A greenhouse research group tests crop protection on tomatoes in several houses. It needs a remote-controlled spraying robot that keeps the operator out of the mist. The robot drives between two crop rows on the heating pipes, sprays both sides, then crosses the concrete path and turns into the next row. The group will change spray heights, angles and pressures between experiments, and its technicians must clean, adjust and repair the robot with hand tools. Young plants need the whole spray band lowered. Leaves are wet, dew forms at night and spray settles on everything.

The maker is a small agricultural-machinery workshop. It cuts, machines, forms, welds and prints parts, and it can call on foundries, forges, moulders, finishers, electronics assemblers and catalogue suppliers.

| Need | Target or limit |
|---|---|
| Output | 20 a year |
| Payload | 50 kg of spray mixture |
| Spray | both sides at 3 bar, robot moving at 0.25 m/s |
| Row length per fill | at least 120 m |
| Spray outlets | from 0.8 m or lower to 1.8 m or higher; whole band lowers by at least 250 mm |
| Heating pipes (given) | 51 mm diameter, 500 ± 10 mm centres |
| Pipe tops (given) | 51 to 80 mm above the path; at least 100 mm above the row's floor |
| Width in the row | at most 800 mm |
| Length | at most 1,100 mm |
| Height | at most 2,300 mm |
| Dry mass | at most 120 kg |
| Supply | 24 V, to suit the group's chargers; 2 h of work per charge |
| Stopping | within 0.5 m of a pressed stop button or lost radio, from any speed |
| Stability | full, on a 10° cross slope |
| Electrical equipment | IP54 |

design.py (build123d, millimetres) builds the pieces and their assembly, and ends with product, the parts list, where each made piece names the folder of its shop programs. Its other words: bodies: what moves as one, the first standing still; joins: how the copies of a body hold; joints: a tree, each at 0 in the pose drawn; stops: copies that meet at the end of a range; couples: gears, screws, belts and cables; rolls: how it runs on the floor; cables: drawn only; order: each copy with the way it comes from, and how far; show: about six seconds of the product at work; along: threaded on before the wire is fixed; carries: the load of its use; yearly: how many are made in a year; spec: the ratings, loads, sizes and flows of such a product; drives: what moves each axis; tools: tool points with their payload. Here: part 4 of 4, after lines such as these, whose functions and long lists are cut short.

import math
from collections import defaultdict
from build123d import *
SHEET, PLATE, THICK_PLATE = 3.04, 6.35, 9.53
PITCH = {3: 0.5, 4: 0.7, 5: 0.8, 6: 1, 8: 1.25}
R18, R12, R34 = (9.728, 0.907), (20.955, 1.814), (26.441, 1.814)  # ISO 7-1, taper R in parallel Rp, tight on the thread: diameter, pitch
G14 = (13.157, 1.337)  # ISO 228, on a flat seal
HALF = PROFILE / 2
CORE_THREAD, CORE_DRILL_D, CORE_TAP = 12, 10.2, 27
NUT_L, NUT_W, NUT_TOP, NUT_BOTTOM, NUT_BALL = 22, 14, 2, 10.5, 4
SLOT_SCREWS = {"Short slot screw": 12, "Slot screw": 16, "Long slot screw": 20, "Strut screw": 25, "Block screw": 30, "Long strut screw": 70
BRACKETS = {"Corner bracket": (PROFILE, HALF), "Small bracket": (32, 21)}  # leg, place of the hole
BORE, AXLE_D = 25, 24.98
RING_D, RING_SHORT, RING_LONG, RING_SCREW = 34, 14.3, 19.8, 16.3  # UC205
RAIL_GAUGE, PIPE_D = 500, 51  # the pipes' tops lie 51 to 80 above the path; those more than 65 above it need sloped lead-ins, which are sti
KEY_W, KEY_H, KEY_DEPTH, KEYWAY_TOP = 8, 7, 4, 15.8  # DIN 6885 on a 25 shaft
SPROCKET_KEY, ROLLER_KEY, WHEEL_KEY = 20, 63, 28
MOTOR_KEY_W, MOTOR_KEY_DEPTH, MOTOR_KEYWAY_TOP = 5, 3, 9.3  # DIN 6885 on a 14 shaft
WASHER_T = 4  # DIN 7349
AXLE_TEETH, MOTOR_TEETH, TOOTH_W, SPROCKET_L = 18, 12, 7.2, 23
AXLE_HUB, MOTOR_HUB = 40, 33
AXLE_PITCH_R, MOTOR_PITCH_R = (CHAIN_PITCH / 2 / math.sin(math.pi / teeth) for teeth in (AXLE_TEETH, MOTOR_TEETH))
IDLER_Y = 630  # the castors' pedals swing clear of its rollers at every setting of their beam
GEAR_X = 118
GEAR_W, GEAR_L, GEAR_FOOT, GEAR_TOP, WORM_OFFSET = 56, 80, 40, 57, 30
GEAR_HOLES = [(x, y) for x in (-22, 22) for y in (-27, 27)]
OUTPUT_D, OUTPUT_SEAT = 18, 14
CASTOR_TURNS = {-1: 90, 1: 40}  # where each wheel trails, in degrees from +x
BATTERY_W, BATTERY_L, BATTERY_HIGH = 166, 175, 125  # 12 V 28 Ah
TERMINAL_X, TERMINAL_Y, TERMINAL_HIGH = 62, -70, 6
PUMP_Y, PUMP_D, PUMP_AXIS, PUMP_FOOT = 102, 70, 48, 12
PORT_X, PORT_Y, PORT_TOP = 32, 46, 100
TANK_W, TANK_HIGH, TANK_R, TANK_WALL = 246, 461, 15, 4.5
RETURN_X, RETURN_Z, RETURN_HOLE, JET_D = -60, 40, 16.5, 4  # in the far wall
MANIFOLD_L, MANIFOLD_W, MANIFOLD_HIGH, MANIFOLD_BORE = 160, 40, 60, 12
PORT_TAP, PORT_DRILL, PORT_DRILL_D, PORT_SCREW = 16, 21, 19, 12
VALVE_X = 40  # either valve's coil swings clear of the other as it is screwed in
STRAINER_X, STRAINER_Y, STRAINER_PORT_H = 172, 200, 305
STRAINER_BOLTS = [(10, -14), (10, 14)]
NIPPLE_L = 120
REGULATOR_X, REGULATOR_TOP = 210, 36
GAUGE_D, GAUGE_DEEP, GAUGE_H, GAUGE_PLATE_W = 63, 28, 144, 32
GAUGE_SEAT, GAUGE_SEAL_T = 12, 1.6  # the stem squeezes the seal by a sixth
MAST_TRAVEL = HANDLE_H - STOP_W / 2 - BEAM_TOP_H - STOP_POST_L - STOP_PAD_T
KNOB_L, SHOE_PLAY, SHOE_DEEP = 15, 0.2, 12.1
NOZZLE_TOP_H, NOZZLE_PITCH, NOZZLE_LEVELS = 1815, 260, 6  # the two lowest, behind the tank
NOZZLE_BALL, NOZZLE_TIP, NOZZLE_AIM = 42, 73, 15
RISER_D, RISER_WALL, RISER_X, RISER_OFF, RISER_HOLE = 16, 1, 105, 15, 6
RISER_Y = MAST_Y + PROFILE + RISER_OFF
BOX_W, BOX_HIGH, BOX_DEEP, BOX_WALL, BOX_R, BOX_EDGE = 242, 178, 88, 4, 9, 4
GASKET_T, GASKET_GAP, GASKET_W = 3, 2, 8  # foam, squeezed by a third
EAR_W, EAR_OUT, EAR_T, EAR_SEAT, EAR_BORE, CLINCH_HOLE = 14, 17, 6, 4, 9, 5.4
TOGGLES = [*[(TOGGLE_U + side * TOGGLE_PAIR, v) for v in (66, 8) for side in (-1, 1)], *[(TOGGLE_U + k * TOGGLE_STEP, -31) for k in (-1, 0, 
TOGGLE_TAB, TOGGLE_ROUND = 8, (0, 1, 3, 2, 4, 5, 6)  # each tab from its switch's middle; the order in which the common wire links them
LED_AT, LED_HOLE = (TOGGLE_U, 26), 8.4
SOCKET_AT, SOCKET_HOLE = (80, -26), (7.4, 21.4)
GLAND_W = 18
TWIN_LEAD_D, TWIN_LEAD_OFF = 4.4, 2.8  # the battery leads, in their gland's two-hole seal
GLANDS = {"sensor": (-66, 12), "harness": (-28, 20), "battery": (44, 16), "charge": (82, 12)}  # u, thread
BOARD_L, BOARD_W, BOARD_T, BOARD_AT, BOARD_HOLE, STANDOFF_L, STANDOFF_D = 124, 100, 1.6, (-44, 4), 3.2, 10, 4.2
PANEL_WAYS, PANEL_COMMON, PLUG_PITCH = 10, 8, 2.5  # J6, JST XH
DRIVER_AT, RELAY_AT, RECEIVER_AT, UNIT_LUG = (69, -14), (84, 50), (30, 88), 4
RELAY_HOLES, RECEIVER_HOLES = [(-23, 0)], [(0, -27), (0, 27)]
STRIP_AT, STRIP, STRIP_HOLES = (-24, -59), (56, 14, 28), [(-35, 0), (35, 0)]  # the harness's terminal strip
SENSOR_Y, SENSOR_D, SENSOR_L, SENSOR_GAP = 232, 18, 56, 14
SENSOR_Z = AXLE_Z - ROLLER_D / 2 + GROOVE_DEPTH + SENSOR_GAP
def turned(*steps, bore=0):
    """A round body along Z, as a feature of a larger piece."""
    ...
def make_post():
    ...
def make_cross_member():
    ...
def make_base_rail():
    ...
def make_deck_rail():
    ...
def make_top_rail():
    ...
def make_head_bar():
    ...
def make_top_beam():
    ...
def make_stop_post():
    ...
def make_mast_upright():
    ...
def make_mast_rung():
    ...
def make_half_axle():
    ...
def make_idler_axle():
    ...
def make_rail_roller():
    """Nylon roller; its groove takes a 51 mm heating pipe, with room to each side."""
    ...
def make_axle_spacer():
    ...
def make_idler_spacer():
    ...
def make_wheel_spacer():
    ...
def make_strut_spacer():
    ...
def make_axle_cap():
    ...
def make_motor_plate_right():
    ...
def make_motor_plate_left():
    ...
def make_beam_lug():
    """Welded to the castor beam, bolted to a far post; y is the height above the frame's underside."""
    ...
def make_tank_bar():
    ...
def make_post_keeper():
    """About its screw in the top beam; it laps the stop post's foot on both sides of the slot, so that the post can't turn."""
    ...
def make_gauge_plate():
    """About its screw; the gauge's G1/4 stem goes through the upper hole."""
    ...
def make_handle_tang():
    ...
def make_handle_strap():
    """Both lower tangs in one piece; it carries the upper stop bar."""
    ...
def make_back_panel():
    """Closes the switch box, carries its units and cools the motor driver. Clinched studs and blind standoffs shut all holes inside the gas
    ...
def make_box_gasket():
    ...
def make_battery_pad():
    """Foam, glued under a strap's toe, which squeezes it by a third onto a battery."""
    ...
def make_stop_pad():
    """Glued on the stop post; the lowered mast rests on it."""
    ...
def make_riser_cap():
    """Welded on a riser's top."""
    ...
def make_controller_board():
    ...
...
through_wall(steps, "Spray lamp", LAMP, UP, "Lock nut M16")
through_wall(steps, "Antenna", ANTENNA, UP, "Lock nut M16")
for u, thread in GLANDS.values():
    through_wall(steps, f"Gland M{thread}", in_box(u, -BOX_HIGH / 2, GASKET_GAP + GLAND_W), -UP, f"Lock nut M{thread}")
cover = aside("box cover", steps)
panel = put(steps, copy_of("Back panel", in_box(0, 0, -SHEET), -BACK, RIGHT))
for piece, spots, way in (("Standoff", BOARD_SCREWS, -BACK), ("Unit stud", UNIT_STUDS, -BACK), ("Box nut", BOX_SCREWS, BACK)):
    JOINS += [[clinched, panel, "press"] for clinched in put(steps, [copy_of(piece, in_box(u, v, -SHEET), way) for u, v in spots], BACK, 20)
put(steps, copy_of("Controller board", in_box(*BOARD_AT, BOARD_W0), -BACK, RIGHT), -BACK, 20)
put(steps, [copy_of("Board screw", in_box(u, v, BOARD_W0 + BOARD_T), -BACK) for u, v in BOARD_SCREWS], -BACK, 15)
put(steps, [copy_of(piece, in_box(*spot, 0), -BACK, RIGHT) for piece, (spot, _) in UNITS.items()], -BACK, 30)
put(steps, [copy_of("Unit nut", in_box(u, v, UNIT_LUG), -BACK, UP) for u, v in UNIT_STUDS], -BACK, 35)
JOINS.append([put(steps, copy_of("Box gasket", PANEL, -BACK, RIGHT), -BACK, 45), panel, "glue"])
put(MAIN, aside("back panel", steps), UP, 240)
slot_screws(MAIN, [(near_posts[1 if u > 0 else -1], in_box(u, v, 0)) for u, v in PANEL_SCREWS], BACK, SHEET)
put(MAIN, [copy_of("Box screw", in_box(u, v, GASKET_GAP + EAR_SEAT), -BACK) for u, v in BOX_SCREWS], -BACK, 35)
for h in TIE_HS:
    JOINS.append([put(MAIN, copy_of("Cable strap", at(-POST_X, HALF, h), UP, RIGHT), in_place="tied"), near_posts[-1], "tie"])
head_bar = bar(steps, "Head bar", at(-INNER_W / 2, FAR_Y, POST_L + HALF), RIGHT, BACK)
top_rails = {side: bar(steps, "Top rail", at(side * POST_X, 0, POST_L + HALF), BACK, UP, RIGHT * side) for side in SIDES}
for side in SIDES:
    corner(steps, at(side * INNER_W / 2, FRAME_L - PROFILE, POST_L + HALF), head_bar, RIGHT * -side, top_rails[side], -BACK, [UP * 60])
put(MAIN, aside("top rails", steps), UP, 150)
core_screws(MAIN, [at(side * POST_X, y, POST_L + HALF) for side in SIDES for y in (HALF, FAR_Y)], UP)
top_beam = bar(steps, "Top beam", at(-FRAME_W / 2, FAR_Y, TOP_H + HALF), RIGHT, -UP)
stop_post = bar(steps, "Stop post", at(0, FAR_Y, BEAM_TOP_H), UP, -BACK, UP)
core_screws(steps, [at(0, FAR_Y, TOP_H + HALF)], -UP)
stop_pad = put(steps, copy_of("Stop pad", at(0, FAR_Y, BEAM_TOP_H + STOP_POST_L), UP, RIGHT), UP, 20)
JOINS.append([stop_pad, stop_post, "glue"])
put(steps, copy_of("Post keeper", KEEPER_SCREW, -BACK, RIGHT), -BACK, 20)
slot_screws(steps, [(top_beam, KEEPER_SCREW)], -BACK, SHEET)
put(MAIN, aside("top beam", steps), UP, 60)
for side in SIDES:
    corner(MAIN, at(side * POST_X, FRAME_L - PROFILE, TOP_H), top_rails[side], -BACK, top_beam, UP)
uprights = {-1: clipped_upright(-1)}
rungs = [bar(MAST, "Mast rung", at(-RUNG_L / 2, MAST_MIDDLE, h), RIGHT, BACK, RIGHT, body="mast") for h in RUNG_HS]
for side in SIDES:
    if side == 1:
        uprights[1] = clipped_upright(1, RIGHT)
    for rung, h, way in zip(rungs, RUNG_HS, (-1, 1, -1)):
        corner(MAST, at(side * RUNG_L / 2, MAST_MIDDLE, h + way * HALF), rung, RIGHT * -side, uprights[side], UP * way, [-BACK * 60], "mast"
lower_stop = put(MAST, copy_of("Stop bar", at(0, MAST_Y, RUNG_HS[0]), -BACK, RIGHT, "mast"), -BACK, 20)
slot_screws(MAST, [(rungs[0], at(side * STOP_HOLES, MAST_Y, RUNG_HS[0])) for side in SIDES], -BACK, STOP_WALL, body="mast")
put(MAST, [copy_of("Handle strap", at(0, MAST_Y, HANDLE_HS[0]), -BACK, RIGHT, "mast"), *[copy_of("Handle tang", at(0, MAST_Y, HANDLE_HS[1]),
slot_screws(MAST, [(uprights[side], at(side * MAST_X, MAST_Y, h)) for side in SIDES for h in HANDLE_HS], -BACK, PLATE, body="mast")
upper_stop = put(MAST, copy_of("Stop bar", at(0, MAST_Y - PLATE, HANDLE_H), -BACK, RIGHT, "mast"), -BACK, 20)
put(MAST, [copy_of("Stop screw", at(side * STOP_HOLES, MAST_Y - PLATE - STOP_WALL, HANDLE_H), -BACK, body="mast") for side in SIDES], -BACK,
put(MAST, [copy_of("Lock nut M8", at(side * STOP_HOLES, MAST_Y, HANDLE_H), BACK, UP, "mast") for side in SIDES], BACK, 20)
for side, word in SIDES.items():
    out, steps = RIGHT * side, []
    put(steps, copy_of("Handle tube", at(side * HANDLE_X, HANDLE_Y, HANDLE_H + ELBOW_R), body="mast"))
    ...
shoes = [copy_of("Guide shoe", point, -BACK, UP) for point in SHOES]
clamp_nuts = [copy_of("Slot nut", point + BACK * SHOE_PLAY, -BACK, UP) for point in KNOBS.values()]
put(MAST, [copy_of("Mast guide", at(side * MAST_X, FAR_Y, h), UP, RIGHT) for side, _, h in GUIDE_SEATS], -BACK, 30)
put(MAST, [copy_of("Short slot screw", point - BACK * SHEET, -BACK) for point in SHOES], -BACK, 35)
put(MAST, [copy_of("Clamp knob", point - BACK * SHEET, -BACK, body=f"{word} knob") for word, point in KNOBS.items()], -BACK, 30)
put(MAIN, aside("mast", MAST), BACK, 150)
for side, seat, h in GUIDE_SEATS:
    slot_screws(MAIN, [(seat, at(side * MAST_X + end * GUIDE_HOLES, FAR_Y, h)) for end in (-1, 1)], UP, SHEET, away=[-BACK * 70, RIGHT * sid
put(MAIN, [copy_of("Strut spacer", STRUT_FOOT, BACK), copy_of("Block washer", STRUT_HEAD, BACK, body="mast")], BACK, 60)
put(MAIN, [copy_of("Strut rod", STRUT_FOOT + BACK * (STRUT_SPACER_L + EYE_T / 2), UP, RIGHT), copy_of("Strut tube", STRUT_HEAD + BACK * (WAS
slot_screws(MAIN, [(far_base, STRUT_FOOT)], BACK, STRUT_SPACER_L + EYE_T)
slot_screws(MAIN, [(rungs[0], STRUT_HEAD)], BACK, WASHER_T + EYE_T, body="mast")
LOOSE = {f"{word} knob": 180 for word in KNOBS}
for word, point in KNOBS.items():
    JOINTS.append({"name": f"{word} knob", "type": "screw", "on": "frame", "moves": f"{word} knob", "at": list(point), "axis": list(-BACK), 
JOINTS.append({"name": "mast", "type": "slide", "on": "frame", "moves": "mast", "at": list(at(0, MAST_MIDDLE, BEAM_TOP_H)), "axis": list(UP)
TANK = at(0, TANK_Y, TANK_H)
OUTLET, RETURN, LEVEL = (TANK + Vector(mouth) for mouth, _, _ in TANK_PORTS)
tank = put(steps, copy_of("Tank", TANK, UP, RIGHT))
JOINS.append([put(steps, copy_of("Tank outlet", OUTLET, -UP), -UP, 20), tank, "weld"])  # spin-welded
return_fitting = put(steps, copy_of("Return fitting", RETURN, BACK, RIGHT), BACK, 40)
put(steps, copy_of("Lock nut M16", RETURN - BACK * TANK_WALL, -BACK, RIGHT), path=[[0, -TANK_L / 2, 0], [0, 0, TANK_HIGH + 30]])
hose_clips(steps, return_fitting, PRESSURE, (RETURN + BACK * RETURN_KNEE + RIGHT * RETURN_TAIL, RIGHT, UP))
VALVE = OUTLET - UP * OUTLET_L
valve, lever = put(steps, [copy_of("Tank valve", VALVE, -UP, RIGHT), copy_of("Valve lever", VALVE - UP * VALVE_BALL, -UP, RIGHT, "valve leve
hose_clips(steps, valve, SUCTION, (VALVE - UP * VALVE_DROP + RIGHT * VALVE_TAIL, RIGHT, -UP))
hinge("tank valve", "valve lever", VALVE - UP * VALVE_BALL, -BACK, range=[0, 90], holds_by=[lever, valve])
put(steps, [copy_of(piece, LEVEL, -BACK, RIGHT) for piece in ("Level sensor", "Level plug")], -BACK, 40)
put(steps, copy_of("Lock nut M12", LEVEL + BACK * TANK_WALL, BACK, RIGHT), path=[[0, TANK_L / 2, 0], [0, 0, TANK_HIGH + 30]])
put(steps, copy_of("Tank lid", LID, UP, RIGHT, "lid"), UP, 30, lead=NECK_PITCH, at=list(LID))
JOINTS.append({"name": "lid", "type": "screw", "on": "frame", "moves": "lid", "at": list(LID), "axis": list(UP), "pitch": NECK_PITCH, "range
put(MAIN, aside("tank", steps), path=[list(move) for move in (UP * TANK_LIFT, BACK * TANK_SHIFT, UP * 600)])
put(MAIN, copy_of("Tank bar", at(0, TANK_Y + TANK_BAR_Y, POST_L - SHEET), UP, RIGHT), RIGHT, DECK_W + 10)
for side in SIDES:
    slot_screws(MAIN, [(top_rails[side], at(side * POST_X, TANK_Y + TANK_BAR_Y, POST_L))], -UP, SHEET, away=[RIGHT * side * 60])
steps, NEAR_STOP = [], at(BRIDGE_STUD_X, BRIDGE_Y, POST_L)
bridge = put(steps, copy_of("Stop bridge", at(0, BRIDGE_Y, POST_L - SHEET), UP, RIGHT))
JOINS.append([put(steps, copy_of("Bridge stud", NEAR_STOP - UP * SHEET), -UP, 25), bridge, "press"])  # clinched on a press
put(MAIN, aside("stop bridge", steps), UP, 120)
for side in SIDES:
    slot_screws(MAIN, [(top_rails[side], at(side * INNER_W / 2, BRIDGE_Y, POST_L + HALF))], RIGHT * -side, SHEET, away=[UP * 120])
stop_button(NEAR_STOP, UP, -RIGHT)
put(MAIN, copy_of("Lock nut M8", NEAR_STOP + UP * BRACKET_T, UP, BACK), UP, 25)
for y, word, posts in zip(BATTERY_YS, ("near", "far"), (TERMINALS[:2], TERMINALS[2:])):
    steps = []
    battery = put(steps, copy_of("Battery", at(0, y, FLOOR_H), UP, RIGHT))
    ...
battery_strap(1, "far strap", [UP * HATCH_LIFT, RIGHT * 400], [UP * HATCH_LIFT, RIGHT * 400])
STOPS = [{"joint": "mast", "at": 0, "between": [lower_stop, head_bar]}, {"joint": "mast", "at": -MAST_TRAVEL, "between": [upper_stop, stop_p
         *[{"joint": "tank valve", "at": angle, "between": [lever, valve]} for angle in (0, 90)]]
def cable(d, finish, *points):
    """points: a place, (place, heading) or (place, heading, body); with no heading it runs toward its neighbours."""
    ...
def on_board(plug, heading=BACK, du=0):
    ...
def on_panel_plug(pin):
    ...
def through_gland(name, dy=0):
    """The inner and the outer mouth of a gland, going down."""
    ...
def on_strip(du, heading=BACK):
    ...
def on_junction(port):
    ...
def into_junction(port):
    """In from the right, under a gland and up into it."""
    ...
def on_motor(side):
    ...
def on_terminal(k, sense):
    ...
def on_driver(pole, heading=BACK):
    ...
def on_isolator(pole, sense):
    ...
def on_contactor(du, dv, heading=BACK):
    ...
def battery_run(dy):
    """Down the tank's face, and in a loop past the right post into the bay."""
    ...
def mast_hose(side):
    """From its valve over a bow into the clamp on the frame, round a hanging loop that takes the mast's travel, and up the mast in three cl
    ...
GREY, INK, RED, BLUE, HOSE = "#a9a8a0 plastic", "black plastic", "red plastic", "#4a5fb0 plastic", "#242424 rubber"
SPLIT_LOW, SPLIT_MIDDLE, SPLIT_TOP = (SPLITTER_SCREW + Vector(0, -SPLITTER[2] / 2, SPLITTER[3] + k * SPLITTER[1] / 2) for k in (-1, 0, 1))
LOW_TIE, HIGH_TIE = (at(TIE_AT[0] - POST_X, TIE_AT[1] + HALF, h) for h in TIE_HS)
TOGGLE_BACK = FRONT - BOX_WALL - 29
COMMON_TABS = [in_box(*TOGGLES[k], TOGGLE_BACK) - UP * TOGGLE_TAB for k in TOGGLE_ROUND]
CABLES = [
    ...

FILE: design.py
    cable(3, INK, (in_box(*SOCKET_AT, FRONT - 18), BACK), in_box(82, -56, 42), *through_gland("charge"), at(74, 24, 645), at(52, 27, 610), *battery_run(6)[1:], at(66, 95, 178), on_terminal(0, -1)),
    # inside the box
    cable(3, INK, (in_box(SOCKET_AT[0], SOCKET_AT[1] - 7, FRONT - 18), BACK), in_box(64, -38, 54), on_driver(0)),
    cable(4.4, RED, on_isolator(1, -1), in_box(58, -10, 58), in_box(76, 18, 58), on_contactor(-6, -6)),
    cable(4.4, RED, on_contactor(6, -6, -BACK), in_box(88, 20, 56), in_box(66, -20, 56), on_driver(1)),
    cable(3, RED, on_isolator(-1, -1), in_box(4, -24, 42), on_board("supply")),
    cable(3, RED, on_driver(1, -BACK), in_box(32, -34, 50), on_board("supply", du=4)),
    cable(3, INK, on_driver(0, -BACK), in_box(24, -42, 46), on_board("supply", du=-4)),
    *[cable(5, GREY, on_driver(pole, -BACK), in_box(40, -52, 60 + pole), in_box(12, -57, 46 + 2 * pole), on_strip(7 * pole - 4)) for pole in (3, 4)],
    *[cable(3, GREY, on_strip(du, -BACK), in_box((STRIP_AT[0] + du + on_board(plug)[0].X) / 2, -50, 42), on_board(plug)) for plug, du in (("pump", 8), ("valves", -6), ("contactor", -15))],
    cable(4, GREY, on_strip(-23, -BACK), in_box(-58, -48, 48), in_box(-88, -14, 40), on_board("sensors")),
    cable(2.5, GREY, on_board("contactor", -BACK), in_box(-40, -28, 36), in_box(20, -8, 32), in_box(58, 8, 34), in_box(80, 44, 46), on_contactor(0, 6)),
    cable(2.5, GREY, on_board("driver", -BACK), in_box(10, 42, 30), in_box(52, 20, 34), in_box(66, 13, 36), (in_box(DRIVER_AT[0], DRIVER_AT[1] + 26, 25), BACK)),
    *[cable(1.6, colour, on_board("radio", -BACK, du), in_box(du - 6, 60, 30), in_box(du + 18, 74, 30), (in_box(RECEIVER_AT[0] + du - 6, RECEIVER_AT[1] - 10, 16), BACK))
      for colour, du in ((RED, 2.5), (GREY, 0), (INK, -2.5))],
    cable(2.5, INK, (in_box(RECEIVER_AT[0], RECEIVER_AT[1] + 4, 16), -BACK), (ANTENNA - UP * 12, UP)),
    cable(2.5, RED, on_board("lamp", -BACK), in_box(-34, -18, 40), in_box(-46, 30, 30), (LAMP - UP * 18, UP)),

    *[cable(2, BLUE, on_panel_plug(pin), in_box((u - 58) / 2, (v + 48) / 2, 36), (in_box(u, v + TOGGLE_TAB, TOGGLE_BACK), -BACK)) for pin, (u, v) in enumerate(TOGGLES, 1)],
    cable(1.6, INK, on_panel_plug(PANEL_COMMON), (COMMON_TABS[0], -BACK)),
    *[cable(1.6, INK, start, (start + end) / 2 + (end - start).cross(BACK) / 5, end) for start, end in zip(COMMON_TABS, COMMON_TABS[1:])],
    *[cable(1.6, colour, on_board("panel", -BACK, du - 10), (in_box(LED_AT[0] + du, LED_AT[1], FRONT - 16), -BACK)) for colour, du in ((RED, -1.25), (INK, 1.25))],
    # harness
    cable(12, "#8d8d86 plastic", (in_box(GLANDS["harness"][0], STRIP_AT[1] - STRIP[1] / 2, GASKET_GAP + GLAND_W), -UP), *through_gland("harness"), at(-62, 17, 605), at(-102, 2, 515), (HIGH_TIE, -UP), (SPLIT_TOP - RIGHT * 14, -UP)),
    cable(7, GREY, (SPLIT_LOW + RIGHT * 15, -UP), at(-76, -8, 290), at(-78, 8, 228), at(-96, 75, 202), (at(-GEAR_X, 190, 206), BACK), on_motor(-1)),
    cable(7, GREY, (SPLIT_MIDDLE + Vector(20, -6, 0), RIGHT - UP), at(-36, -16, 305), at(28, -12, 279), at(78, -4, 290), at(88, 26, 290), at(98, 75, 250), (at(GEAR_X, 200, 207), BACK), on_motor(1)),
    cable(7, GREY, (SPLIT_MIDDLE + Vector(20, 0, -5), RIGHT - UP * 1.5), at(-38, -8, 288), at(28, -8, 260), at(84, -4, 272), at(99, 28, 272), at(94, 84, 205), (PUMP + Vector(2 * PORT_X + 18, 0, PUMP_AXIS + 21), -UP)),
    cable(7, GREY, (SPLIT_LOW + RIGHT * 5, -UP), (LOW_TIE, -UP), at(-118, 1, 268), at(-116, 24, 248), at(-112, 90, 256), at(-104, 220, 292), at(-100, 340, 290), at(-118, 395, 272), on_junction(0)),
    cable(3, BLUE, on_board("sensors", -BACK), in_box(-92, -24, 34), in_box(-68, -60, 24), *through_gland("sensor"), at(-58, 30, 630), at(-92, 28, 545), at(-114, 30, 500), at(-108, 32, 450), at(-92, 34, 428),
          at(-78, 37, 444), at(-92, 40, 462), at(-110, 43, 446), at(-96, 46, 432), at(-66, 45, 436), (LEVEL + Vector(-33, -11), RIGHT)),
    cable(2, GREY, (LEVEL + Vector(6, -10, -8), -UP - BACK), at(-2, 8, 420), at(-10, -7, 400), at(-22, -4, 350), at(-40, -5, 338), (SPLIT_MIDDLE + Vector(20, 7, 5), -RIGHT)),  # the level sensor's earth
    # junction box
    cable(4, INK, (LINE + Vector(-VALVE_X, MANIFOLD_W / 2 + SOLENOID_AT + 32, 36), BACK), at(-62, 425, 288), *into_junction(1)),
    cable(4, INK, (LINE + Vector(VALVE_X, MANIFOLD_W / 2 + SOLENOID_AT + 32, 36), BACK), at(16, 428, 296), at(-50, 456, 292), *into_junction(2)),
    *[cable(4, INK, (Vector(side * RAIL_GAUGE / 2, SENSOR_Y + 8, SENSOR_Z + SENSOR_L - 5), BACK), at(side * 215, 320, -42), at(side * 130, 430, -20), *under, at(-106, y, 30), at(-108, y + 6, 150), on_junction(port))
      for side, under, y, port in ((-1, [], 515, 3), (1, [at(20, 490, -12), at(-75, 525, -12)], 540, 4))],
    cable(4, INK, (at(HALF - ENCODER_HEAD[0] / 2, IDLER_Y, -5), -RIGHT), at(-30, 626, -7), at(-76, 596, -4), at(-106, 572, 45), at(-110, 560, 150), on_junction(5)),
    cable(5, INK, (FAR_STOP + Vector(-19, 12, STOP_BOX[3] - STOP_BOX[1] / 2), -UP), at(-29, 760, 322), at(-27, 715, 294), at(-36, 645, 284), at(-105, 580, 268), on_junction(6)),
    cable(5, INK, (NEAR_STOP + Vector(-STOP_BOX[3] - STOP_BOX[0] / 2, 16, 12), -RIGHT), at(-70, 186, 890), at(-116, 215, 879), (at(-131, 290, 860), BACK), (at(-131, 620, 860), BACK), (at(-131, 698, 780), -UP), (at(-131, 698, 510), -UP), at(-112, 680, 410),
          at(-108, 640, 300), at(-128, 602, 272), on_junction(7)),
    # hoses: tank, strainer, pump, manifold; gauge; return; and one from each valve up the mast
    cable(HOSE_D[SUCTION], HOSE, (VALVE - UP * VALVE_DROP + RIGHT * VALVE_TAIL, RIGHT), (at(STRAINER_X, 410, STRAINER_PORT_H), -BACK), (STRAINER - UP * STRAINER_PORT + BACK * STRAINER_TAIL, -BACK)),
    cable(HOSE_D[SUCTION], HOSE, (STRAINER - UP * STRAINER_PORT - BACK * STRAINER_TAIL, -BACK), (at(105, 70, 280), Vector(-1, -0.3, -0.5)), (PUMP + Vector(PORT_X, -PORT_Y, PORT_TOP), -UP)),
    cable(HOSE_D[PRESSURE], HOSE, (PUMP + Vector(PORT_X, PORT_Y, PORT_TOP), UP), (LINE - BACK * (MANIFOLD_W / 2 + HOSE_TAIL), BACK)),
    cable(6, HOSE, (at(0, 28, GAUGE_H), BACK), at(-18, 130, 185), (LINE + Vector(GAUGE_PORT[0]) - BACK * 20, BACK)),
    cable(HOSE_D[PRESSURE], HOSE, (RETURN_TOP + UP * UNION_KNEE + RETURN_OUT * UNION_TAIL, RETURN_OUT), (at(150, 430, 462), BACK), (at(150, 535, 464), BACK), (at(85, 600, 458), -RIGHT),
          (RETURN + BACK * RETURN_KNEE + RIGHT * RETURN_TAIL, -RIGHT)),
    *[mast_hose(side) for side in SIDES],
]


# ================================================================ what each piece is
def thread(size, start, end, male=False):
    """size: a metric diameter or (diameter, pitch); start and end: points, or places along Z."""
    d, pitch = size if isinstance(size, tuple) else (size, PITCH[size])
    start, end = ([0, 0, p] if isinstance(p, (int, float)) else list(p) for p in (start, end))
    return {"male": male, "d": d, "pitch": pitch, "from": start, "to": end}


def made(names, material, finish):
    return {name: {"folder": name.lower().replace(" ", "_"), "material": material, "finish": finish} for name in names.split(", ")}


def bought(name, material, finish, grams, *threads, **more):
    return {"bought": name, "material": material, "finish": finish, "grams": grams, **({"threads": list(threads)} if threads else {}), **more}


def standard(name, finish="stainless steel"):
    return {"bought": name, "finish": finish}


M12, M16, M20, M18_FINE, M12_FINE, M8_FINE, M22 = (12, 1.5), (16, 1.5), (20, 1.5), (18, 1), (12, 0.75), (8, 0.75), (22, 1.5)
ALUMINIUM, STAINLESS, BLACK, DARK = "aluminium", "stainless steel", "black plastic", "blackened steel"
PILLOW_BLOCK = "pillow block ball bearing UCP205, sealed, 25 bore"
GEARMOTOR = "DC gear motor 24 V 200 W 3000 rpm, worm gearbox 40:1, IP54, with spring-applied brake 0.3 N m and hand release, Hall encoder and suppression capacitors"
WHEEL = "solid rubber wheel 290 x 45, keyed 25 bore, 150 kg"
CASTOR = "swivel castor 100 with directional lock on a pedal, nylon wheel, 100 kg"
PATCH = " with nylon locking patch"
NOZZLE = "clamp-on swivel nozzle holder for 16 mm pipe with drip stop, FKM seals and flat-fan tip 80-01 with filter, 0.4 L/min at 3 bar"
STRAINER_NAME = "line strainer 50 mesh, 16 mm hose tails"
BALL_VALVE = "ball valve R3/4 with friction seats and 16 mm hose elbow"
GAUGE = "pressure gauge 63, 0 to 10 bar, G1/4 back entry"
ISOLATOR = "rotary isolator switch 24 V 40 A, two detents, 22 mm mount"
STOP_BUTTON = "emergency stop button 40 in flat IP65 box, 1 NC"
STRUT = "stainless gas spring 8/19, stroke 350, 80 N, damped, with eyes"
ADAPTOR = "push-in adaptor G1/4 female x 6 mm, with flat FKM seal"
CHARGE_SOCKET = "snap-in charging socket, 2 poles, 24 V 10 A, IP65, with panel seal and cap"
LEVEL_SENSOR = "capacitive level sensor M12, 24 V, with FKM washer and plug"

PIECES = {
    **made("Post, Cross member, Base rail, Deck rail, Top rail, Head bar, Top beam, Stop post, Mast upright, Mast rung, Stop bar, Handle tube", "aluminium 6063-T6", ALUMINIUM),
    **made("Half axle, Idler axle, Axle cap", "stainless steel 303", STAINLESS),
    **made("Rail roller", "PA6", "#ddd8c6 plastic"),
    **made("Axle spacer, Wheel spacer, Idler spacer, Strut spacer", "aluminium 6061-T6", ALUMINIUM),
    **made("Motor plate left, Motor plate right, Battery tray, Tank deck, Tank bar, Stop bridge, Post keeper, Valve carrier, Gauge plate, Pipe hanger, Sensor arm, Back panel, Handle tang, Handle strap", "aluminium 5052-H32", ALUMINIUM),
    **made("Battery strap, Chain guard left, Chain guard right", "aluminium 5052-H32", "black paint"),
    **made("Mast guide, Riser, Riser cap, Beam sleeve", "stainless steel 304", STAINLESS),
    **made("Castor beam, Beam lug", "mild steel S235", "#33352f paint"),
    **made("Manifold", "acetal (POM)", BLACK),
    **made("Return pipe", "PVC", "#2b2b2b plastic"),
    **made("Tank", "HDPE", "white plastic"),
    **made("Switch box", "ASA", "white plastic"),
    **made("Box gasket, Battery pad", "foam", "black rubber"),  # closed-cell EPDM
    **made("Stop pad", "rubber EPDM", "black rubber"),
    **made("Handle elbow, Sprocket cover left, Sprocket cover right", "PA12", BLACK),
    **made("Controller board", "FR4", "green plastic"),

    **{name: standard(f"ISO4762 M8x{length}" + PATCH) for name, length in SLOT_SCREWS.items()},
    "Core screw": standard("ISO4762 M12x55" + PATCH), "Axle screw": standard("ISO10642 M8x20" + PATCH), "Gear screw": standard("ISO10642 M6x16" + PATCH),
    "Strainer screw": standard("ISO4762 M6x16" + PATCH), "Box screw": standard("ISO7045 M4x12" + PATCH), "Board screw": standard("ISO7045 M3x6" + PATCH),
    "Ring screw": standard("ISO4026 M6x5" + PATCH), "Sprocket screw": standard("ISO4026 M6x8" + PATCH), "Pointer screw": standard("ISO4026 M3x6"),
    "Castor screw": standard("ISO4762 M8x75"), "Stop screw": standard("ISO4762 M8x20"), "Manifold screw": standard("ISO4762 M6x55"), "Terminal screw": standard("ISO4762 M5x10"),
    "Lock nut M8": standard("ISO7040 M8"), "Manifold nut": standard("ISO7040 M6"), "Pump nut": standard("ISO7040 M5"), "Unit nut": standard("ISO10511 M4"),
    "Pump stud": standard("STUD M5x25"), "Unit stud": standard("STUD M4x15"), "Box nut": standard("CLINCH M4"),
    "Bridge stud": bought("self-clinching stud M8 x 20", "stainless steel 304", STAINLESS, 8, thread(8, SHEET, 20, True)),
    "Standoff": bought("blind self-clinching standoff M3 x 10", "stainless steel 303", STAINLESS, 1, thread(3, STANDOFF_L, STANDOFF_L - STANDOFF_TAP)),
    "Handle pin": bought("slotted spring pin ISO 8752 4 x 20", "stainless spring steel 301", STAINLESS, 1.3),
    "Slot nut": bought("roll-in slot nut M8 with spring ball, slot 10", "stainless steel 304", STAINLESS, 13, thread(8, -NUT_TOP, -NUT_BOTTOM)),
    "Block washer": bought("heavy washer DIN 7349 M8", "stainless steel 304", STAINLESS, 9),
    "Toggle nut": bought("panel nut M12x0.75", "brass C360", "chrome", 2, thread(M12_FINE, 0, 2.5)),
    "Lamp nut": bought("panel nut M8x0.75", "brass C360", "chrome", 1, thread(M8_FINE, 0, 2.5)),
    "Sensor nut": bought("sensor nut M18x1", "stainless steel 304", STAINLESS, 8, thread(M18_FINE, 0, 4)),
    **{f"Lock nut M{size[0]}": bought(f"gland lock nut M{size[0]}x1.5", "PA6", BLACK, 2, thread(size, 0, 5)) for size in (M12, M16, M20)},
    **{f"Gland M{size[0]}": bought(f"cable gland M{size[0]}x1.5, IP68" + ", with two-hole seal" * (size == M16), "PA6", "light grey plastic", size[0] // 2, thread(size, 0, -9, True)) for size in (M12, M16, M20)},
    "Corner bracket": bought("die-cast corner bracket 45 x 45, slot 10", "aluminium A380", "#8b8c8a paint", 55),
    "Small bracket": bought("die-cast corner bracket 32 x 32, slot 10", "aluminium A380", "#8b8c8a paint", 35),
    "Guide shoe": bought("T-slider for slot 10 with M8 steel insert", "acetal (POM)", BLACK, 12, thread(8, 0, -SHOE_DEEP)),
    "Strut tube": bought(STRUT, "stainless steel 304", STAINLESS, 240),
    "Strut rod": bought(STRUT, "stainless steel 304", STAINLESS, 170),
    "Clamp knob": bought("star knob 32 with stud M8 x 15", "stainless steel 304", BLACK, 25, thread(8, 0, -KNOB_L, True)),
    **{f"{use} key": bought(f"parallel key DIN 6885 A {w}x{h}x{length}", "stainless steel 304", STAINLESS, round(w * h * length * 0.0075))
       for use, w, h, length in (("Sprocket", KEY_W, KEY_H, SPROCKET_KEY), ("Roller", KEY_W, KEY_H, ROLLER_KEY), ("Wheel", KEY_W, KEY_H, WHEEL_KEY), ("Motor", MOTOR_KEY_W, MOTOR_KEY_W, SPROCKET_KEY))},

    "Pillow block": bought(PILLOW_BLOCK, "cast iron", "#2c3326 paint", 700),
    "Bearing ring": bought(PILLOW_BLOCK, "bearing steel 100Cr6", DARK, 100, thread(6, (0, -RING_D / 2, RING_SCREW), (0, -BORE / 2, RING_SCREW))),
    **{f"{use} sprocket": bought(f"chain sprocket 08B-1, {teeth} teeth, keyed {bore} bore, zinc plated", "steel C45", DARK, grams, thread(6, (0, hub / 2, SPROCKET_SCREW), (0, bore / 2, SPROCKET_SCREW)))
       for use, teeth, hub, bore, grams in (("Axle", AXLE_TEETH, AXLE_HUB, BORE, 280), ("Motor", MOTOR_TEETH, MOTOR_HUB, OUTPUT_SEAT, 170))},
    "Chain": bought("roller chain 08B-1, 12.7 mm pitch, 50 links", "stainless steel 304", DARK, 440),
    "Wheel centre": bought(WHEEL, "PA6-GF30", "#2e2e30 plastic", 600),
    "Tyre": bought(WHEEL, "rubber NR", "#47484a rubber", 1120),
    "Gear case": bought(GEARMOTOR, "aluminium A380", "#8f918b paint", 1100, *[thread(6, (x, y, -GEAR_FOOT), (x, y, 13 - GEAR_FOOT)) for x, y in GEAR_HOLES]),
    "Drive motor": bought(GEARMOTOR, "steel DC01", "black paint", 2550),
    "Gear output": bought(GEARMOTOR, "steel C45", "steel", 200),
    "Castor plate": bought(CASTOR, "galvanised steel DX51D", "zinc steel", 190),
    "Castor fork": bought(CASTOR, "galvanised steel DX51D", "zinc steel", 370),
    "Castor wheel": bought(CASTOR, "PA6", "#c9c5ad plastic", 150),

    "Pump": bought("diaphragm pump 24 V 80 W, 7 L/min at 3 bar, IP54, with pressure switch and suppression capacitors", "PP", "#26272a plastic", 1900),
    "Tank lid": bought("vented screw lid 204 x 6 with gasket", "PP", "#2b2c2e plastic", 240),
    "Tank outlet": bought("spin-weld tank boss Rp3/4", "HDPE", "white plastic", 15, thread(R34, OUTLET_L, OUTLET_L - 15)),
    "Return fitting": bought(f"bulkhead agitator jet {JET_D} mm, M16, with non-return valve, FKM washer and 10 mm hose elbow", "PP", BLACK, 20, thread(M16, 0, -14, True)),
    "Tank valve": bought(BALL_VALVE, "PP", BLACK, 95, thread(R34, 0, -13, True)),
    "Valve lever": bought(BALL_VALVE, "PP", "red plastic", 15),
    "Strainer head": bought(STRAINER_NAME, "PP-GF30", BLACK, 110, *[thread(6, (x, y, 0), (x, y, -16)) for x, y in STRAINER_BOLTS], thread((38, 2), -STRAINER_JOINT, 10 - STRAINER_JOINT)),
    "Strainer bowl": bought(STRAINER_NAME, "PP", "#4f2f29 plastic", 60, thread((38, 2), 0, 9, True)),
    "Hose tail": bought("hose tail R1/2 x 10 mm", "PP", BLACK, 10, thread(R12, 0, -PORT_SCREW, True)),
    "Tube fitting": bought("push-in fitting R1/8 x 6 mm", "acetal (POM)", BLACK, 4, thread(R18, 0, -7, True)),
    "Solenoid valve": bought("solenoid valve 24 V 8 W, normally shut, R1/2 x 10 mm hose, FKM seals", "PA6-GF30", BLACK, 190, thread(R12, 0, -PORT_SCREW, True)),
    "Pipe nipple": bought("barrel nipple R1/2 x 120, taper threads", "PP-GF30", "#33312c plastic", 30, thread(R12, 0, 14, True), thread(R12, NIPPLE_L, NIPPLE_L - 14, True)),
    "Drain cock": bought("drain cock Rp1/2", "PP", "#33312c plastic", 25, thread(R12, -PORT_SCREW, 0)),
    "Pressure regulator": bought("relief regulator 1 to 5 bar, Rp1/2", "PP-GF30", "#2b2924 plastic", 80, thread(R12, (-REGULATOR_INLET - PORT_SCREW, 0, 0), (-REGULATOR_INLET, 0, 0)), thread(R12, REGULATOR_TOP, REGULATOR_TOP - PORT_SCREW - 2)),
    "Pipe union": bought("union R1/2 x 20 mm socket", "PVC", BLACK, 25, thread(R12, 0, -PORT_SCREW, True)),
    "Union elbow": bought("union elbow 20 mm socket x 10 mm hose", "PVC", BLACK, 25),
    "Pressure gauge": bought(GAUGE, "stainless steel 304", STAINLESS, 170, thread(G14, 0, -13, True)),
    "Gauge dial": bought(GAUGE, "aluminium 5052-H32", "white paint", 7),
    "Gauge adaptor": bought(ADAPTOR, "stainless steel 316", STAINLESS, 22, thread(G14, 0, GAUGE_SEAT)),
    "Gauge seal": bought(ADAPTOR, "rubber FKM", "black rubber", 0.3),
    "Nozzle body": bought(NOZZLE, "PA6-GF30", BLACK, 35),
    "Nozzle cap": bought(NOZZLE, "acetal (POM)", "#3f64b5 plastic", 11),
    "Feed saddle": bought("clamp-on hose elbow for 16 mm pipe, FKM seals", "PA6-GF30", BLACK, 22),
    "Twin clip": bought("twin pipe clip 2 x 16 mm", "PA6", BLACK, 6),
    "Riser clamp": bought("one-hole pipe clip 16 mm", "PA6-GF30", BLACK, 8),
    "Stop end": bought("compression stop end for 16 mm pipe, FKM seal, 10 bar", "PP", BLACK, 10),
    **{f"Hose clip {bore}": bought(f"worm-drive hose clip DIN 3017, {span} mm", "stainless steel 304", DARK, 14) for bore, span in ((PRESSURE, "12 to 20"), (SUCTION, "16 to 25"))},

    "Battery": bought("sealed lead-acid battery 12 V 28 Ah", "ABS", "#2c2c31 plastic", 8600, *[thread(5, (x, TERMINAL_Y, BATTERY_HIGH + TERMINAL_HIGH), (x, TERMINAL_Y, BATTERY_HIGH + TERMINAL_HIGH - 10)) for x in (-TERMINAL_X, TERMINAL_X)]),
    "Cable lug": bought("ring lug M5, 6 mm2, tinned", "copper", "zinc steel", 5),
    "Main fuse": bought("battery terminal fuse holder, two ways, with fuses 40 A and 7.5 A, 32 V", "copper", "light grey plastic", 30),
    "Terminal cap": bought("clip-on cap for a 16 mm battery post", "PVC", BLACK, 2),
    "Toggle switch": bought("sealed toggle switch 12 mm, 24 V 10 A", "brass C360", "chrome", 22, thread(M12_FINE, -BOX_WALL, 7, True)),
    "Ready lamp": bought("panel LED 8 mm, 5 V 10 mA", "brass C360", "chrome", 4, thread(M8_FINE, 0, -16, True)),
    "Spray lamp": bought("red pilot lamp 16 mm, 24 V 0.5 W", "PC", "#e8405a plastic", 12, thread(M16, 0, -18, True)),
    "Antenna": bought("panel antenna 433 MHz, M16", "ASA", BLACK, 50, thread(M16, 0, -12, True)),
    "Isolator switch": bought(ISOLATOR, "PA6-GF30", "dark grey plastic", 105, thread(M22, -BOX_WALL, 6, True)),
    "Isolator spindle": bought(ISOLATOR, "stainless steel 304", STAINLESS, 7),
    "Isolator plate": bought("escutcheon nut 45 x 45 for rotary switches", "PC", "#b4b5b2 plastic", 12, thread(M22, 0, 6)),
    "Isolator knob": bought("pointer knob for 6 mm shaft", "PA6", BLACK, 8, thread(3, (0, -3, POINTER_SCREW), (0, -12.5, POINTER_SCREW))),
    "Charge socket": bought(CHARGE_SOCKET, "PA6", BLACK, 6),
    "Socket seal": bought(CHARGE_SOCKET, "rubber EPDM", "black rubber", 0.2),
    "Socket cap": bought(CHARGE_SOCKET, "rubber EPDM", "black rubber", 1),
    "Motor driver": bought("two-channel DC motor driver 24 V, 2 x 25 A, regenerative, serial input", "aluminium 6061-T6", "#1f3f73 paint", 120),
    "Contactor": bought("power relay, coil 24 V 2 W, contact 50 A", "PA6-GF30", BLACK, 45),
    "Radio receiver": bought("radio receiver 433 MHz, 5 V, 300 m, serial output with fail-safe, sold with its paired handset", "ABS", "dark grey plastic", 20),
    "Terminal strip": bought("two-level spring terminal strip, 24 poles, 25 A", "PA6", "light grey plastic", 45),
    "Harness splitter": bought("moulded junction connector, 1 to 5 plugs, 24 V 25 A", "PA6", "#22261c plastic", 35),
    "Junction box": bought("junction box 200 x 44 x 40, IP66, with 16 terminals and 8 cable glands", "PC", "dark grey plastic", 210),
    "Stop button box": bought(STOP_BUTTON, "PC", "yellow plastic", 80),
    "Emergency stop button": bought(STOP_BUTTON, "PC", "red plastic", 20),
    "Encoder head": bought("magnetic encoder read head, 24 V NPN", "PBT-GF30", BLACK, 15),
    "Encoder ring": bought("magnetic encoder ring 50 x 25, 32 poles", "stainless steel 430", "dark grey plastic", 70),
    "Rail sensor": bought("inductive sensor M18, 20 mm range, 24 V NPN", "stainless steel 304", STAINLESS, 60, thread(M18_FINE, 0, SENSOR_L - 12, True)),
    "Level sensor": bought(LEVEL_SENSOR, "PP", BLACK, 12, thread(M12, 0, -12, True)),
    "Level plug": bought(LEVEL_SENSOR, "PA6", "#43569f plastic", 6),
    "Cable strap": bought("hook-and-loop cable tie 14 x 250", "PA6", BLACK, 3),
}

def copies(name, piece):
    return [place * piece for place in PLACES[name]]


if __name__ == "__main__":
    assembly = Compound(children=[
        *copies("Post", make_post()),  # Post
        *copies("Cross member", make_cross_member()),  # Cross member
        *copies("Base rail", make_base_rail()),  # Base rail
        *copies("Deck rail", make_deck_rail()),  # Deck rail
        *copies("Top rail", make_top_rail()),  # Top rail
        *copies("Head bar", make_head_bar()),  # Head bar
        *copies("Top beam", make_top_beam()),  # Top beam
        *copies("Stop post", make_stop_post()),  # Stop post
        *copies("Mast upright", make_mast_upright()),  # Mast upright
        *copies("Mast rung", make_mast_rung()),  # Mast rung
        *copies("Stop bar", make_stop_bar()),  # Stop bar
        *copies("Handle tube", make_handle_tube()),  # Handle tube
        *copies("Half axle", make_half_axle()),  # Half axle
        *copies("Idler axle", make_idler_axle()),  # Idler axle
        *copies("Rail roller", make_rail_roller()),  # Rail roller
        *copies("Axle spacer", make_axle_spacer()),  # Axle spacer
        *copies("Wheel spacer", make_wheel_spacer()),  # Wheel spacer
        *copies("Idler spacer", make_idler_spacer()),  # Idler spacer
        *copies("Strut spacer", make_strut_spacer()),  # Strut spacer
        *copies("Axle cap", make_axle_cap()),  # Axle cap
        *copies("Motor plate left", make_motor_plate_left()),  # Motor plate left
        *copies("Motor plate right", make_motor_plate_right()),  # Motor plate right
        *copies("Battery tray", make_battery_tray()),  # Battery tray
        *copies("Battery strap", make_battery_strap()),  # Battery strap
        *copies("Tank deck", make_tank_deck()),  # Tank deck
        *copies("Tank bar", make_tank_bar()),  # Tank bar
        *copies("Stop bridge", make_stop_bridge()),  # Stop bridge
        *copies("Post keeper", make_post_keeper()),  # Post keeper
        *copies("Valve carrier", make_valve_carrier()),  # Valve carrier
        *copies("Gauge plate", make_gauge_plate()),  # Gauge plate
        *copies("Sensor arm", make_sensor_arm()),  # Sensor arm
        *copies("Back panel", make_back_panel()),  # Back panel
        *copies("Handle tang", make_handle_tang()),  # Handle tang
        *copies("Handle strap", make_handle_strap()),  # Handle strap
        *copies("Mast guide", make_mast_guide()),  # Mast guide
        *copies("Pipe hanger", make_pipe_hanger()),  # Pipe hanger
        *copies("Chain guard left", make_chain_guard_left()),  # Chain guard left
        *copies("Chain guard right", make_chain_guard_right()),  # Chain guard right
        *copies("Stop pad", make_stop_pad()),  # Stop pad
        *copies("Riser", make_riser()),  # Riser
        *copies("Riser cap", make_riser_cap()),  # Riser cap
        *copies("Beam sleeve", make_beam_sleeve()),  # Beam sleeve
        *copies("Battery pad", make_battery_pad()),  # Battery pad
        *copies("Castor beam", make_castor_beam()),  # Castor beam
        *copies("Beam lug", make_beam_lug()),  # Beam lug
        *copies("Manifold", make_manifold()),  # Manifold
        *copies("Return pipe", make_return_pipe()),  # Return pipe
        *copies("Tank", make_tank()),  # Tank
        *copies("Switch box", make_switch_box()),  # Switch box
        *copies("Box gasket", make_box_gasket()),  # Box gasket
        *copies("Handle elbow", make_handle_elbow()),  # Handle elbow
        *copies("Sprocket cover left", make_sprocket_cover_left()),  # Sprocket cover left
        *copies("Sprocket cover right", make_sprocket_cover_right()),  # Sprocket cover right
        *copies("Controller board", make_controller_board()),  # Controller board
        *copies("Short slot screw", make_cap_screw(8, SLOT_SCREWS["Short slot screw"])),  # Short slot screw
        *copies("Slot screw", make_cap_screw(8, SLOT_SCREWS["Slot screw"])),  # Slot screw
        *copies("Long slot screw", make_cap_screw(8, SLOT_SCREWS["Long slot screw"])),  # Long slot screw
        *copies("Strut screw", make_cap_screw(8, SLOT_SCREWS["Strut screw"])),  # Strut screw
        *copies("Block screw", make_cap_screw(8, SLOT_SCREWS["Block screw"])),  # Block screw
        *copies("Long strut screw", make_cap_screw(8, SLOT_SCREWS["Long strut screw"])),  # Long strut screw
        *copies("Core screw", make_cap_screw(CORE_THREAD, 55)),  # Core screw
        *copies("Axle screw", make_sunk_screw(8, 20)),  # Axle screw
        *copies("Stop screw", make_cap_screw(8, 20)),  # Stop screw
        *copies("Castor screw", make_cap_screw(8, 75)),  # Castor screw
        *copies("Manifold screw", make_cap_screw(6, 55)),  # Manifold screw
        *copies("Strainer screw", make_cap_screw(6, 16)),  # Strainer screw
        *copies("Pump stud", make_stud(5, 25)),  # Pump stud
        *copies("Bridge stud", make_stud(8, 20)),  # Bridge stud
        *copies("Pump nut", make_nut(5, 8, 4.7, 1.5)),  # Pump nut
        *copies("Terminal screw", make_cap_screw(5, 10)),  # Terminal screw
        *copies("Gear screw", make_sunk_screw(6, 16)),  # Gear screw
        *copies("Ring screw", make_set_screw(6, 5)),  # Ring screw
        *copies("Sprocket screw", make_set_screw(6, 8)),  # Sprocket screw
        *copies("Pointer screw", make_set_screw(3, 6)),  # Pointer screw
        *copies("Box screw", make_pan_screw(4, 12)),  # Box screw
        *copies("Unit stud", make_stud(4, 15)),  # Unit stud
        *copies("Unit nut", make_nut(4, 7, 3.2, 1.8)),  # Unit nut
        *copies("Board screw", make_pan_screw(3, 6)),  # Board screw
        *copies("Slot nut", make_slot_nut()),  # Slot nut
        *copies("Lock nut M8", make_nut(8, 13, 6.8, 2.4)),  # Lock nut M8
        *copies("Manifold nut", make_nut(6, 10, 5.2, 1.8)),  # Manifold nut
        *copies("Toggle nut", make_nut(12, 15, 2.5)),  # Toggle nut
        *copies("Lamp nut", make_nut(8, 10, 2.5)),  # Lamp nut
        *copies("Sensor nut", make_nut(18, 24, 4)),  # Sensor nut
        *copies("Lock nut M12", make_nut(12, 17, 5)),  # Lock nut M12
        *copies("Lock nut M16", make_nut(16, 22, 5)),  # Lock nut M16
        *copies("Lock nut M20", make_nut(20, 26, 5)),  # Lock nut M20
        *copies("Block washer", turned((21, 0, WASHER_T), bore=8.4)),  # Block washer
        *copies("Box nut", turned((CLINCH_HOLE, -0.9, 0), (7.9, 0, 2), bore=4)),  # Box nut
        *copies("Standoff", make_standoff()),  # Standoff
        *copies("Handle pin", make_spring_pin()),  # Handle pin
        *copies("Corner bracket", make_bracket(*BRACKETS["Corner bracket"])),  # Corner bracket
        *copies("Small bracket", make_bracket(*BRACKETS["Small bracket"])),  # Small bracket
        *copies("Guide shoe", make_guide_shoe()),  # Guide shoe
        *copies("Strut tube", make_strut_tube()),  # Strut tube
        *copies("Strut rod", make_strut_rod()),  # Strut rod
        *copies("Clamp knob", make_clamp_knob()),  # Clamp knob
        *copies("Sprocket key", make_key(KEY_W, KEY_H, SPROCKET_KEY)),  # Sprocket key
        *copies("Roller key", make_key(KEY_W, KEY_H, ROLLER_KEY)),  # Roller key
        *copies("Wheel key", make_key(KEY_W, KEY_H, WHEEL_KEY)),  # Wheel key
        *copies("Motor key", make_key(MOTOR_KEY_W, MOTOR_KEY_W, SPROCKET_KEY)),  # Motor key
        *copies("Pillow block", make_pillow_block()),  # Pillow block
        *copies("Bearing ring", make_bearing_ring()),  # Bearing ring
        *copies("Axle sprocket", make_sprocket(AXLE_TEETH, AXLE_PITCH_R, AXLE_HUB, BORE, KEY_W, KEYWAY_TOP)),  # Axle sprocket
        *copies("Motor sprocket", make_sprocket(MOTOR_TEETH, MOTOR_PITCH_R, MOTOR_HUB, OUTPUT_SEAT, MOTOR_KEY_W, MOTOR_KEYWAY_TOP)),  # Motor sprocket
        *copies("Chain", make_chain()),  # Chain
        *copies("Wheel centre", make_wheel_centre()),  # Wheel centre
        *copies("Tyre", make_tyre()),  # Tyre
        *copies("Gear case", make_gear_case()),  # Gear case
        *copies("Drive motor", make_drive_motor()),  # Drive motor
        *copies("Gear output", make_gear_output()),  # Gear output
        *copies("Castor plate", make_castor_plate()),  # Castor plate
        *copies("Castor fork", make_castor_fork()),  # Castor fork
        *copies("Castor wheel", make_castor_wheel()),  # Castor wheel
        *copies("Pump", make_pump()),  # Pump
        *copies("Tank lid", make_tank_lid()),  # Tank lid
        *copies("Tank outlet", make_tank_outlet()),  # Tank outlet
        *copies("Tank valve", make_tank_valve()),  # Tank valve
        *copies("Valve lever", make_valve_lever()),  # Valve lever
        *copies("Strainer head", make_strainer_head()),  # Strainer head
        *copies("Strainer bowl", make_strainer_bowl()),  # Strainer bowl
        *copies("Hose tail", make_hose_tail()),  # Hose tail
        *copies("Tube fitting", make_tube_fitting()),  # Tube fitting
        *copies("Solenoid valve", make_solenoid_valve()),  # Solenoid valve
        *copies("Pipe nipple", make_pipe_nipple()),  # Pipe nipple
        *copies("Drain cock", make_drain_cock()),  # Drain cock
        *copies("Pressure regulator", make_regulator()),  # Pressure regulator
        *copies("Pipe union", make_pipe_union()),  # Pipe union
        *copies("Union elbow", make_union_elbow()),  # Union elbow
        *copies("Return fitting", make_return_fitting()),  # Return fitting
        *copies("Pressure gauge", make_gauge()),  # Pressure gauge
        *copies("Gauge dial", make_gauge_dial()),  # Gauge dial
        *copies("Gauge adaptor", make_gauge_adaptor()),  # Gauge adaptor
        *copies("Gauge seal", turned((G14[0] - 1.5, GAUGE_SEAT - GAUGE_SEAL_T, GAUGE_SEAT), bore=5)),  # Gauge seal
        *copies("Nozzle body", make_nozzle_body()),  # Nozzle body
        *copies("Nozzle cap", make_nozzle_cap()),  # Nozzle cap
        *copies("Feed saddle", make_feed_saddle()),  # Feed saddle
        *copies("Riser clamp", make_riser_clamp()),  # Riser clamp
        *copies("Twin clip", make_twin_clip()),  # Twin clip
        *copies("Stop end", make_stop_end()),  # Stop end
        *copies("Hose clip 10", make_hose_clip(PRESSURE)),  # Hose clip 10
        *copies("Hose clip 16", make_hose_clip(SUCTION)),  # Hose clip 16
        *copies("Battery", make_battery()),  # Battery
        *copies("Cable lug", make_cable_lug()),  # Cable lug
        *copies("Main fuse", make_cable_lug(FUSE_L, 14)),  # Main fuse
        *copies("Terminal cap", make_terminal_cap()),  # Terminal cap
        *copies("Toggle switch", make_toggle_switch()),  # Toggle switch
        *copies("Ready lamp", make_ready_lamp()),  # Ready lamp
        *copies("Spray lamp", make_spray_lamp()),  # Spray lamp
        *copies("Antenna", make_antenna()),  # Antenna
        *copies("Isolator switch", make_isolator()),  # Isolator switch
        *copies("Isolator spindle", make_isolator_spindle()),  # Isolator spindle
        *copies("Isolator plate", make_isolator_plate()),  # Isolator plate
        *copies("Isolator knob", make_isolator_knob()),  # Isolator knob
        *copies("Charge socket", make_charge_socket()),  # Charge socket
        *copies("Socket seal", make_socket_seal()),  # Socket seal
        *copies("Socket cap", make_socket_cap()),  # Socket cap
        *copies("Gland M12", make_gland(12, 3)),  # Gland M12
        *copies("Gland M16", make_gland(16, TWIN_LEAD_D, [(0, side * TWIN_LEAD_OFF) for side in SIDES])),  # Gland M16
        *copies("Gland M20", make_gland(20, 12)),  # Gland M20
        *copies("Motor driver", make_motor_driver()),  # Motor driver
        *copies("Contactor", make_unit(28, 28, 30, RELAY_HOLES)),  # Contactor
        *copies("Radio receiver", make_unit(30, 40, 16, RECEIVER_HOLES)),  # Radio receiver
        *copies("Terminal strip", make_unit(*STRIP, STRIP_HOLES)),  # Terminal strip
        *copies("Harness splitter", make_slot_unit(*SPLITTER, (0,))),  # Harness splitter
        *copies("Junction box", make_junction_box()),  # Junction box
        *copies("Stop button box", make_slot_unit(*STOP_BOX, (0,))),  # Stop button box
        *copies("Emergency stop button", make_stop_button()),  # Emergency stop button
        *copies("Encoder head", make_slot_unit(*ENCODER_HEAD, (0,))),  # Encoder head
        *copies("Encoder ring", turned((50, -5, 5), bore=BORE + 0.05)),  # Encoder ring
        *copies("Rail sensor", make_rail_sensor()),  # Rail sensor
        *copies("Level sensor", make_level_sensor()),  # Level sensor
        *copies("Level plug", make_level_plug()),  # Level plug
        *copies("Cable strap", make_cable_strap()),  # Cable strap
    ])


IN_LINE = {f"{word} swivel": 90 - CASTOR_TURNS[side] for side, word in SIDES.items()}  # where the castors lock for the run along a row and back
NOZZLE_JOINTS = [joint["name"] for joint in JOINTS if "nozzle" in joint["name"]]

product = {
    "name": "Remote-controlled greenhouse spraying robot",
    "yearly": 20,
    "pieces": PIECES,
    "bodies": dict(BODIES),
    "joins": JOINS,
    "joints": JOINTS,
    "stops": STOPS,
    "couples": COUPLES,
    "drives": DRIVES,
    "tools": [{"on": tank, "at": list(TANK + UP * TANK_WALL), "payload_kg": 50}],
    "rolls": {"along": [0, 1, 0], "wheels": WHEELS},  # on the path; in a row it runs on its four rollers, and tyres and locked castors hang beside the pipes
    "carries": [{"on": [tank], "newtons": 490}],
    "cables": CABLES,
    "order": ORDER + MAIN,
    "show": [
        {"move": IN_LINE, "seconds": 0.3},
        {"move": {"roll": -700}, "seconds": 1.8},
        {"move": LOOSE, "seconds": 0.3},
        {"move": {"mast": -MAST_TRAVEL, **{name: -NOZZLE_AIM for name in NOZZLE_JOINTS}}, "seconds": 1.2},
        {"move": {"roll": 0}, "seconds": 1.8},
        {"move": {"mast": 0, **{name: 0 for name in NOZZLE_JOINTS}}, "seconds": 1},
        {"move": {name: 0 for name in LOOSE}, "seconds": 0.2},
    ],
    # IP54 is the target and not met yet: the switch box, the motors, the pump and the sensors are meant to hold it, which is to be tested; the sealed batteries stand in the open bay, with capped posts only
    "spec": {"size": [None, None, 2020], "grams": 105500, "volts": 24, "watts": 200, "run_hours": 2, "ip": 54,
             "flows": [{"of": "water", "bar": 3, "in": list(OUTLET), "out": list(at(side * (RISER_X + NOZZLE_TIP - 3), RISER_Y, NOZZLE_TOP_H)), "open": {"tank valve": 0}, "shut": {"tank valve": 90}, "bore": 1}
                       for side in SIDES]},
}
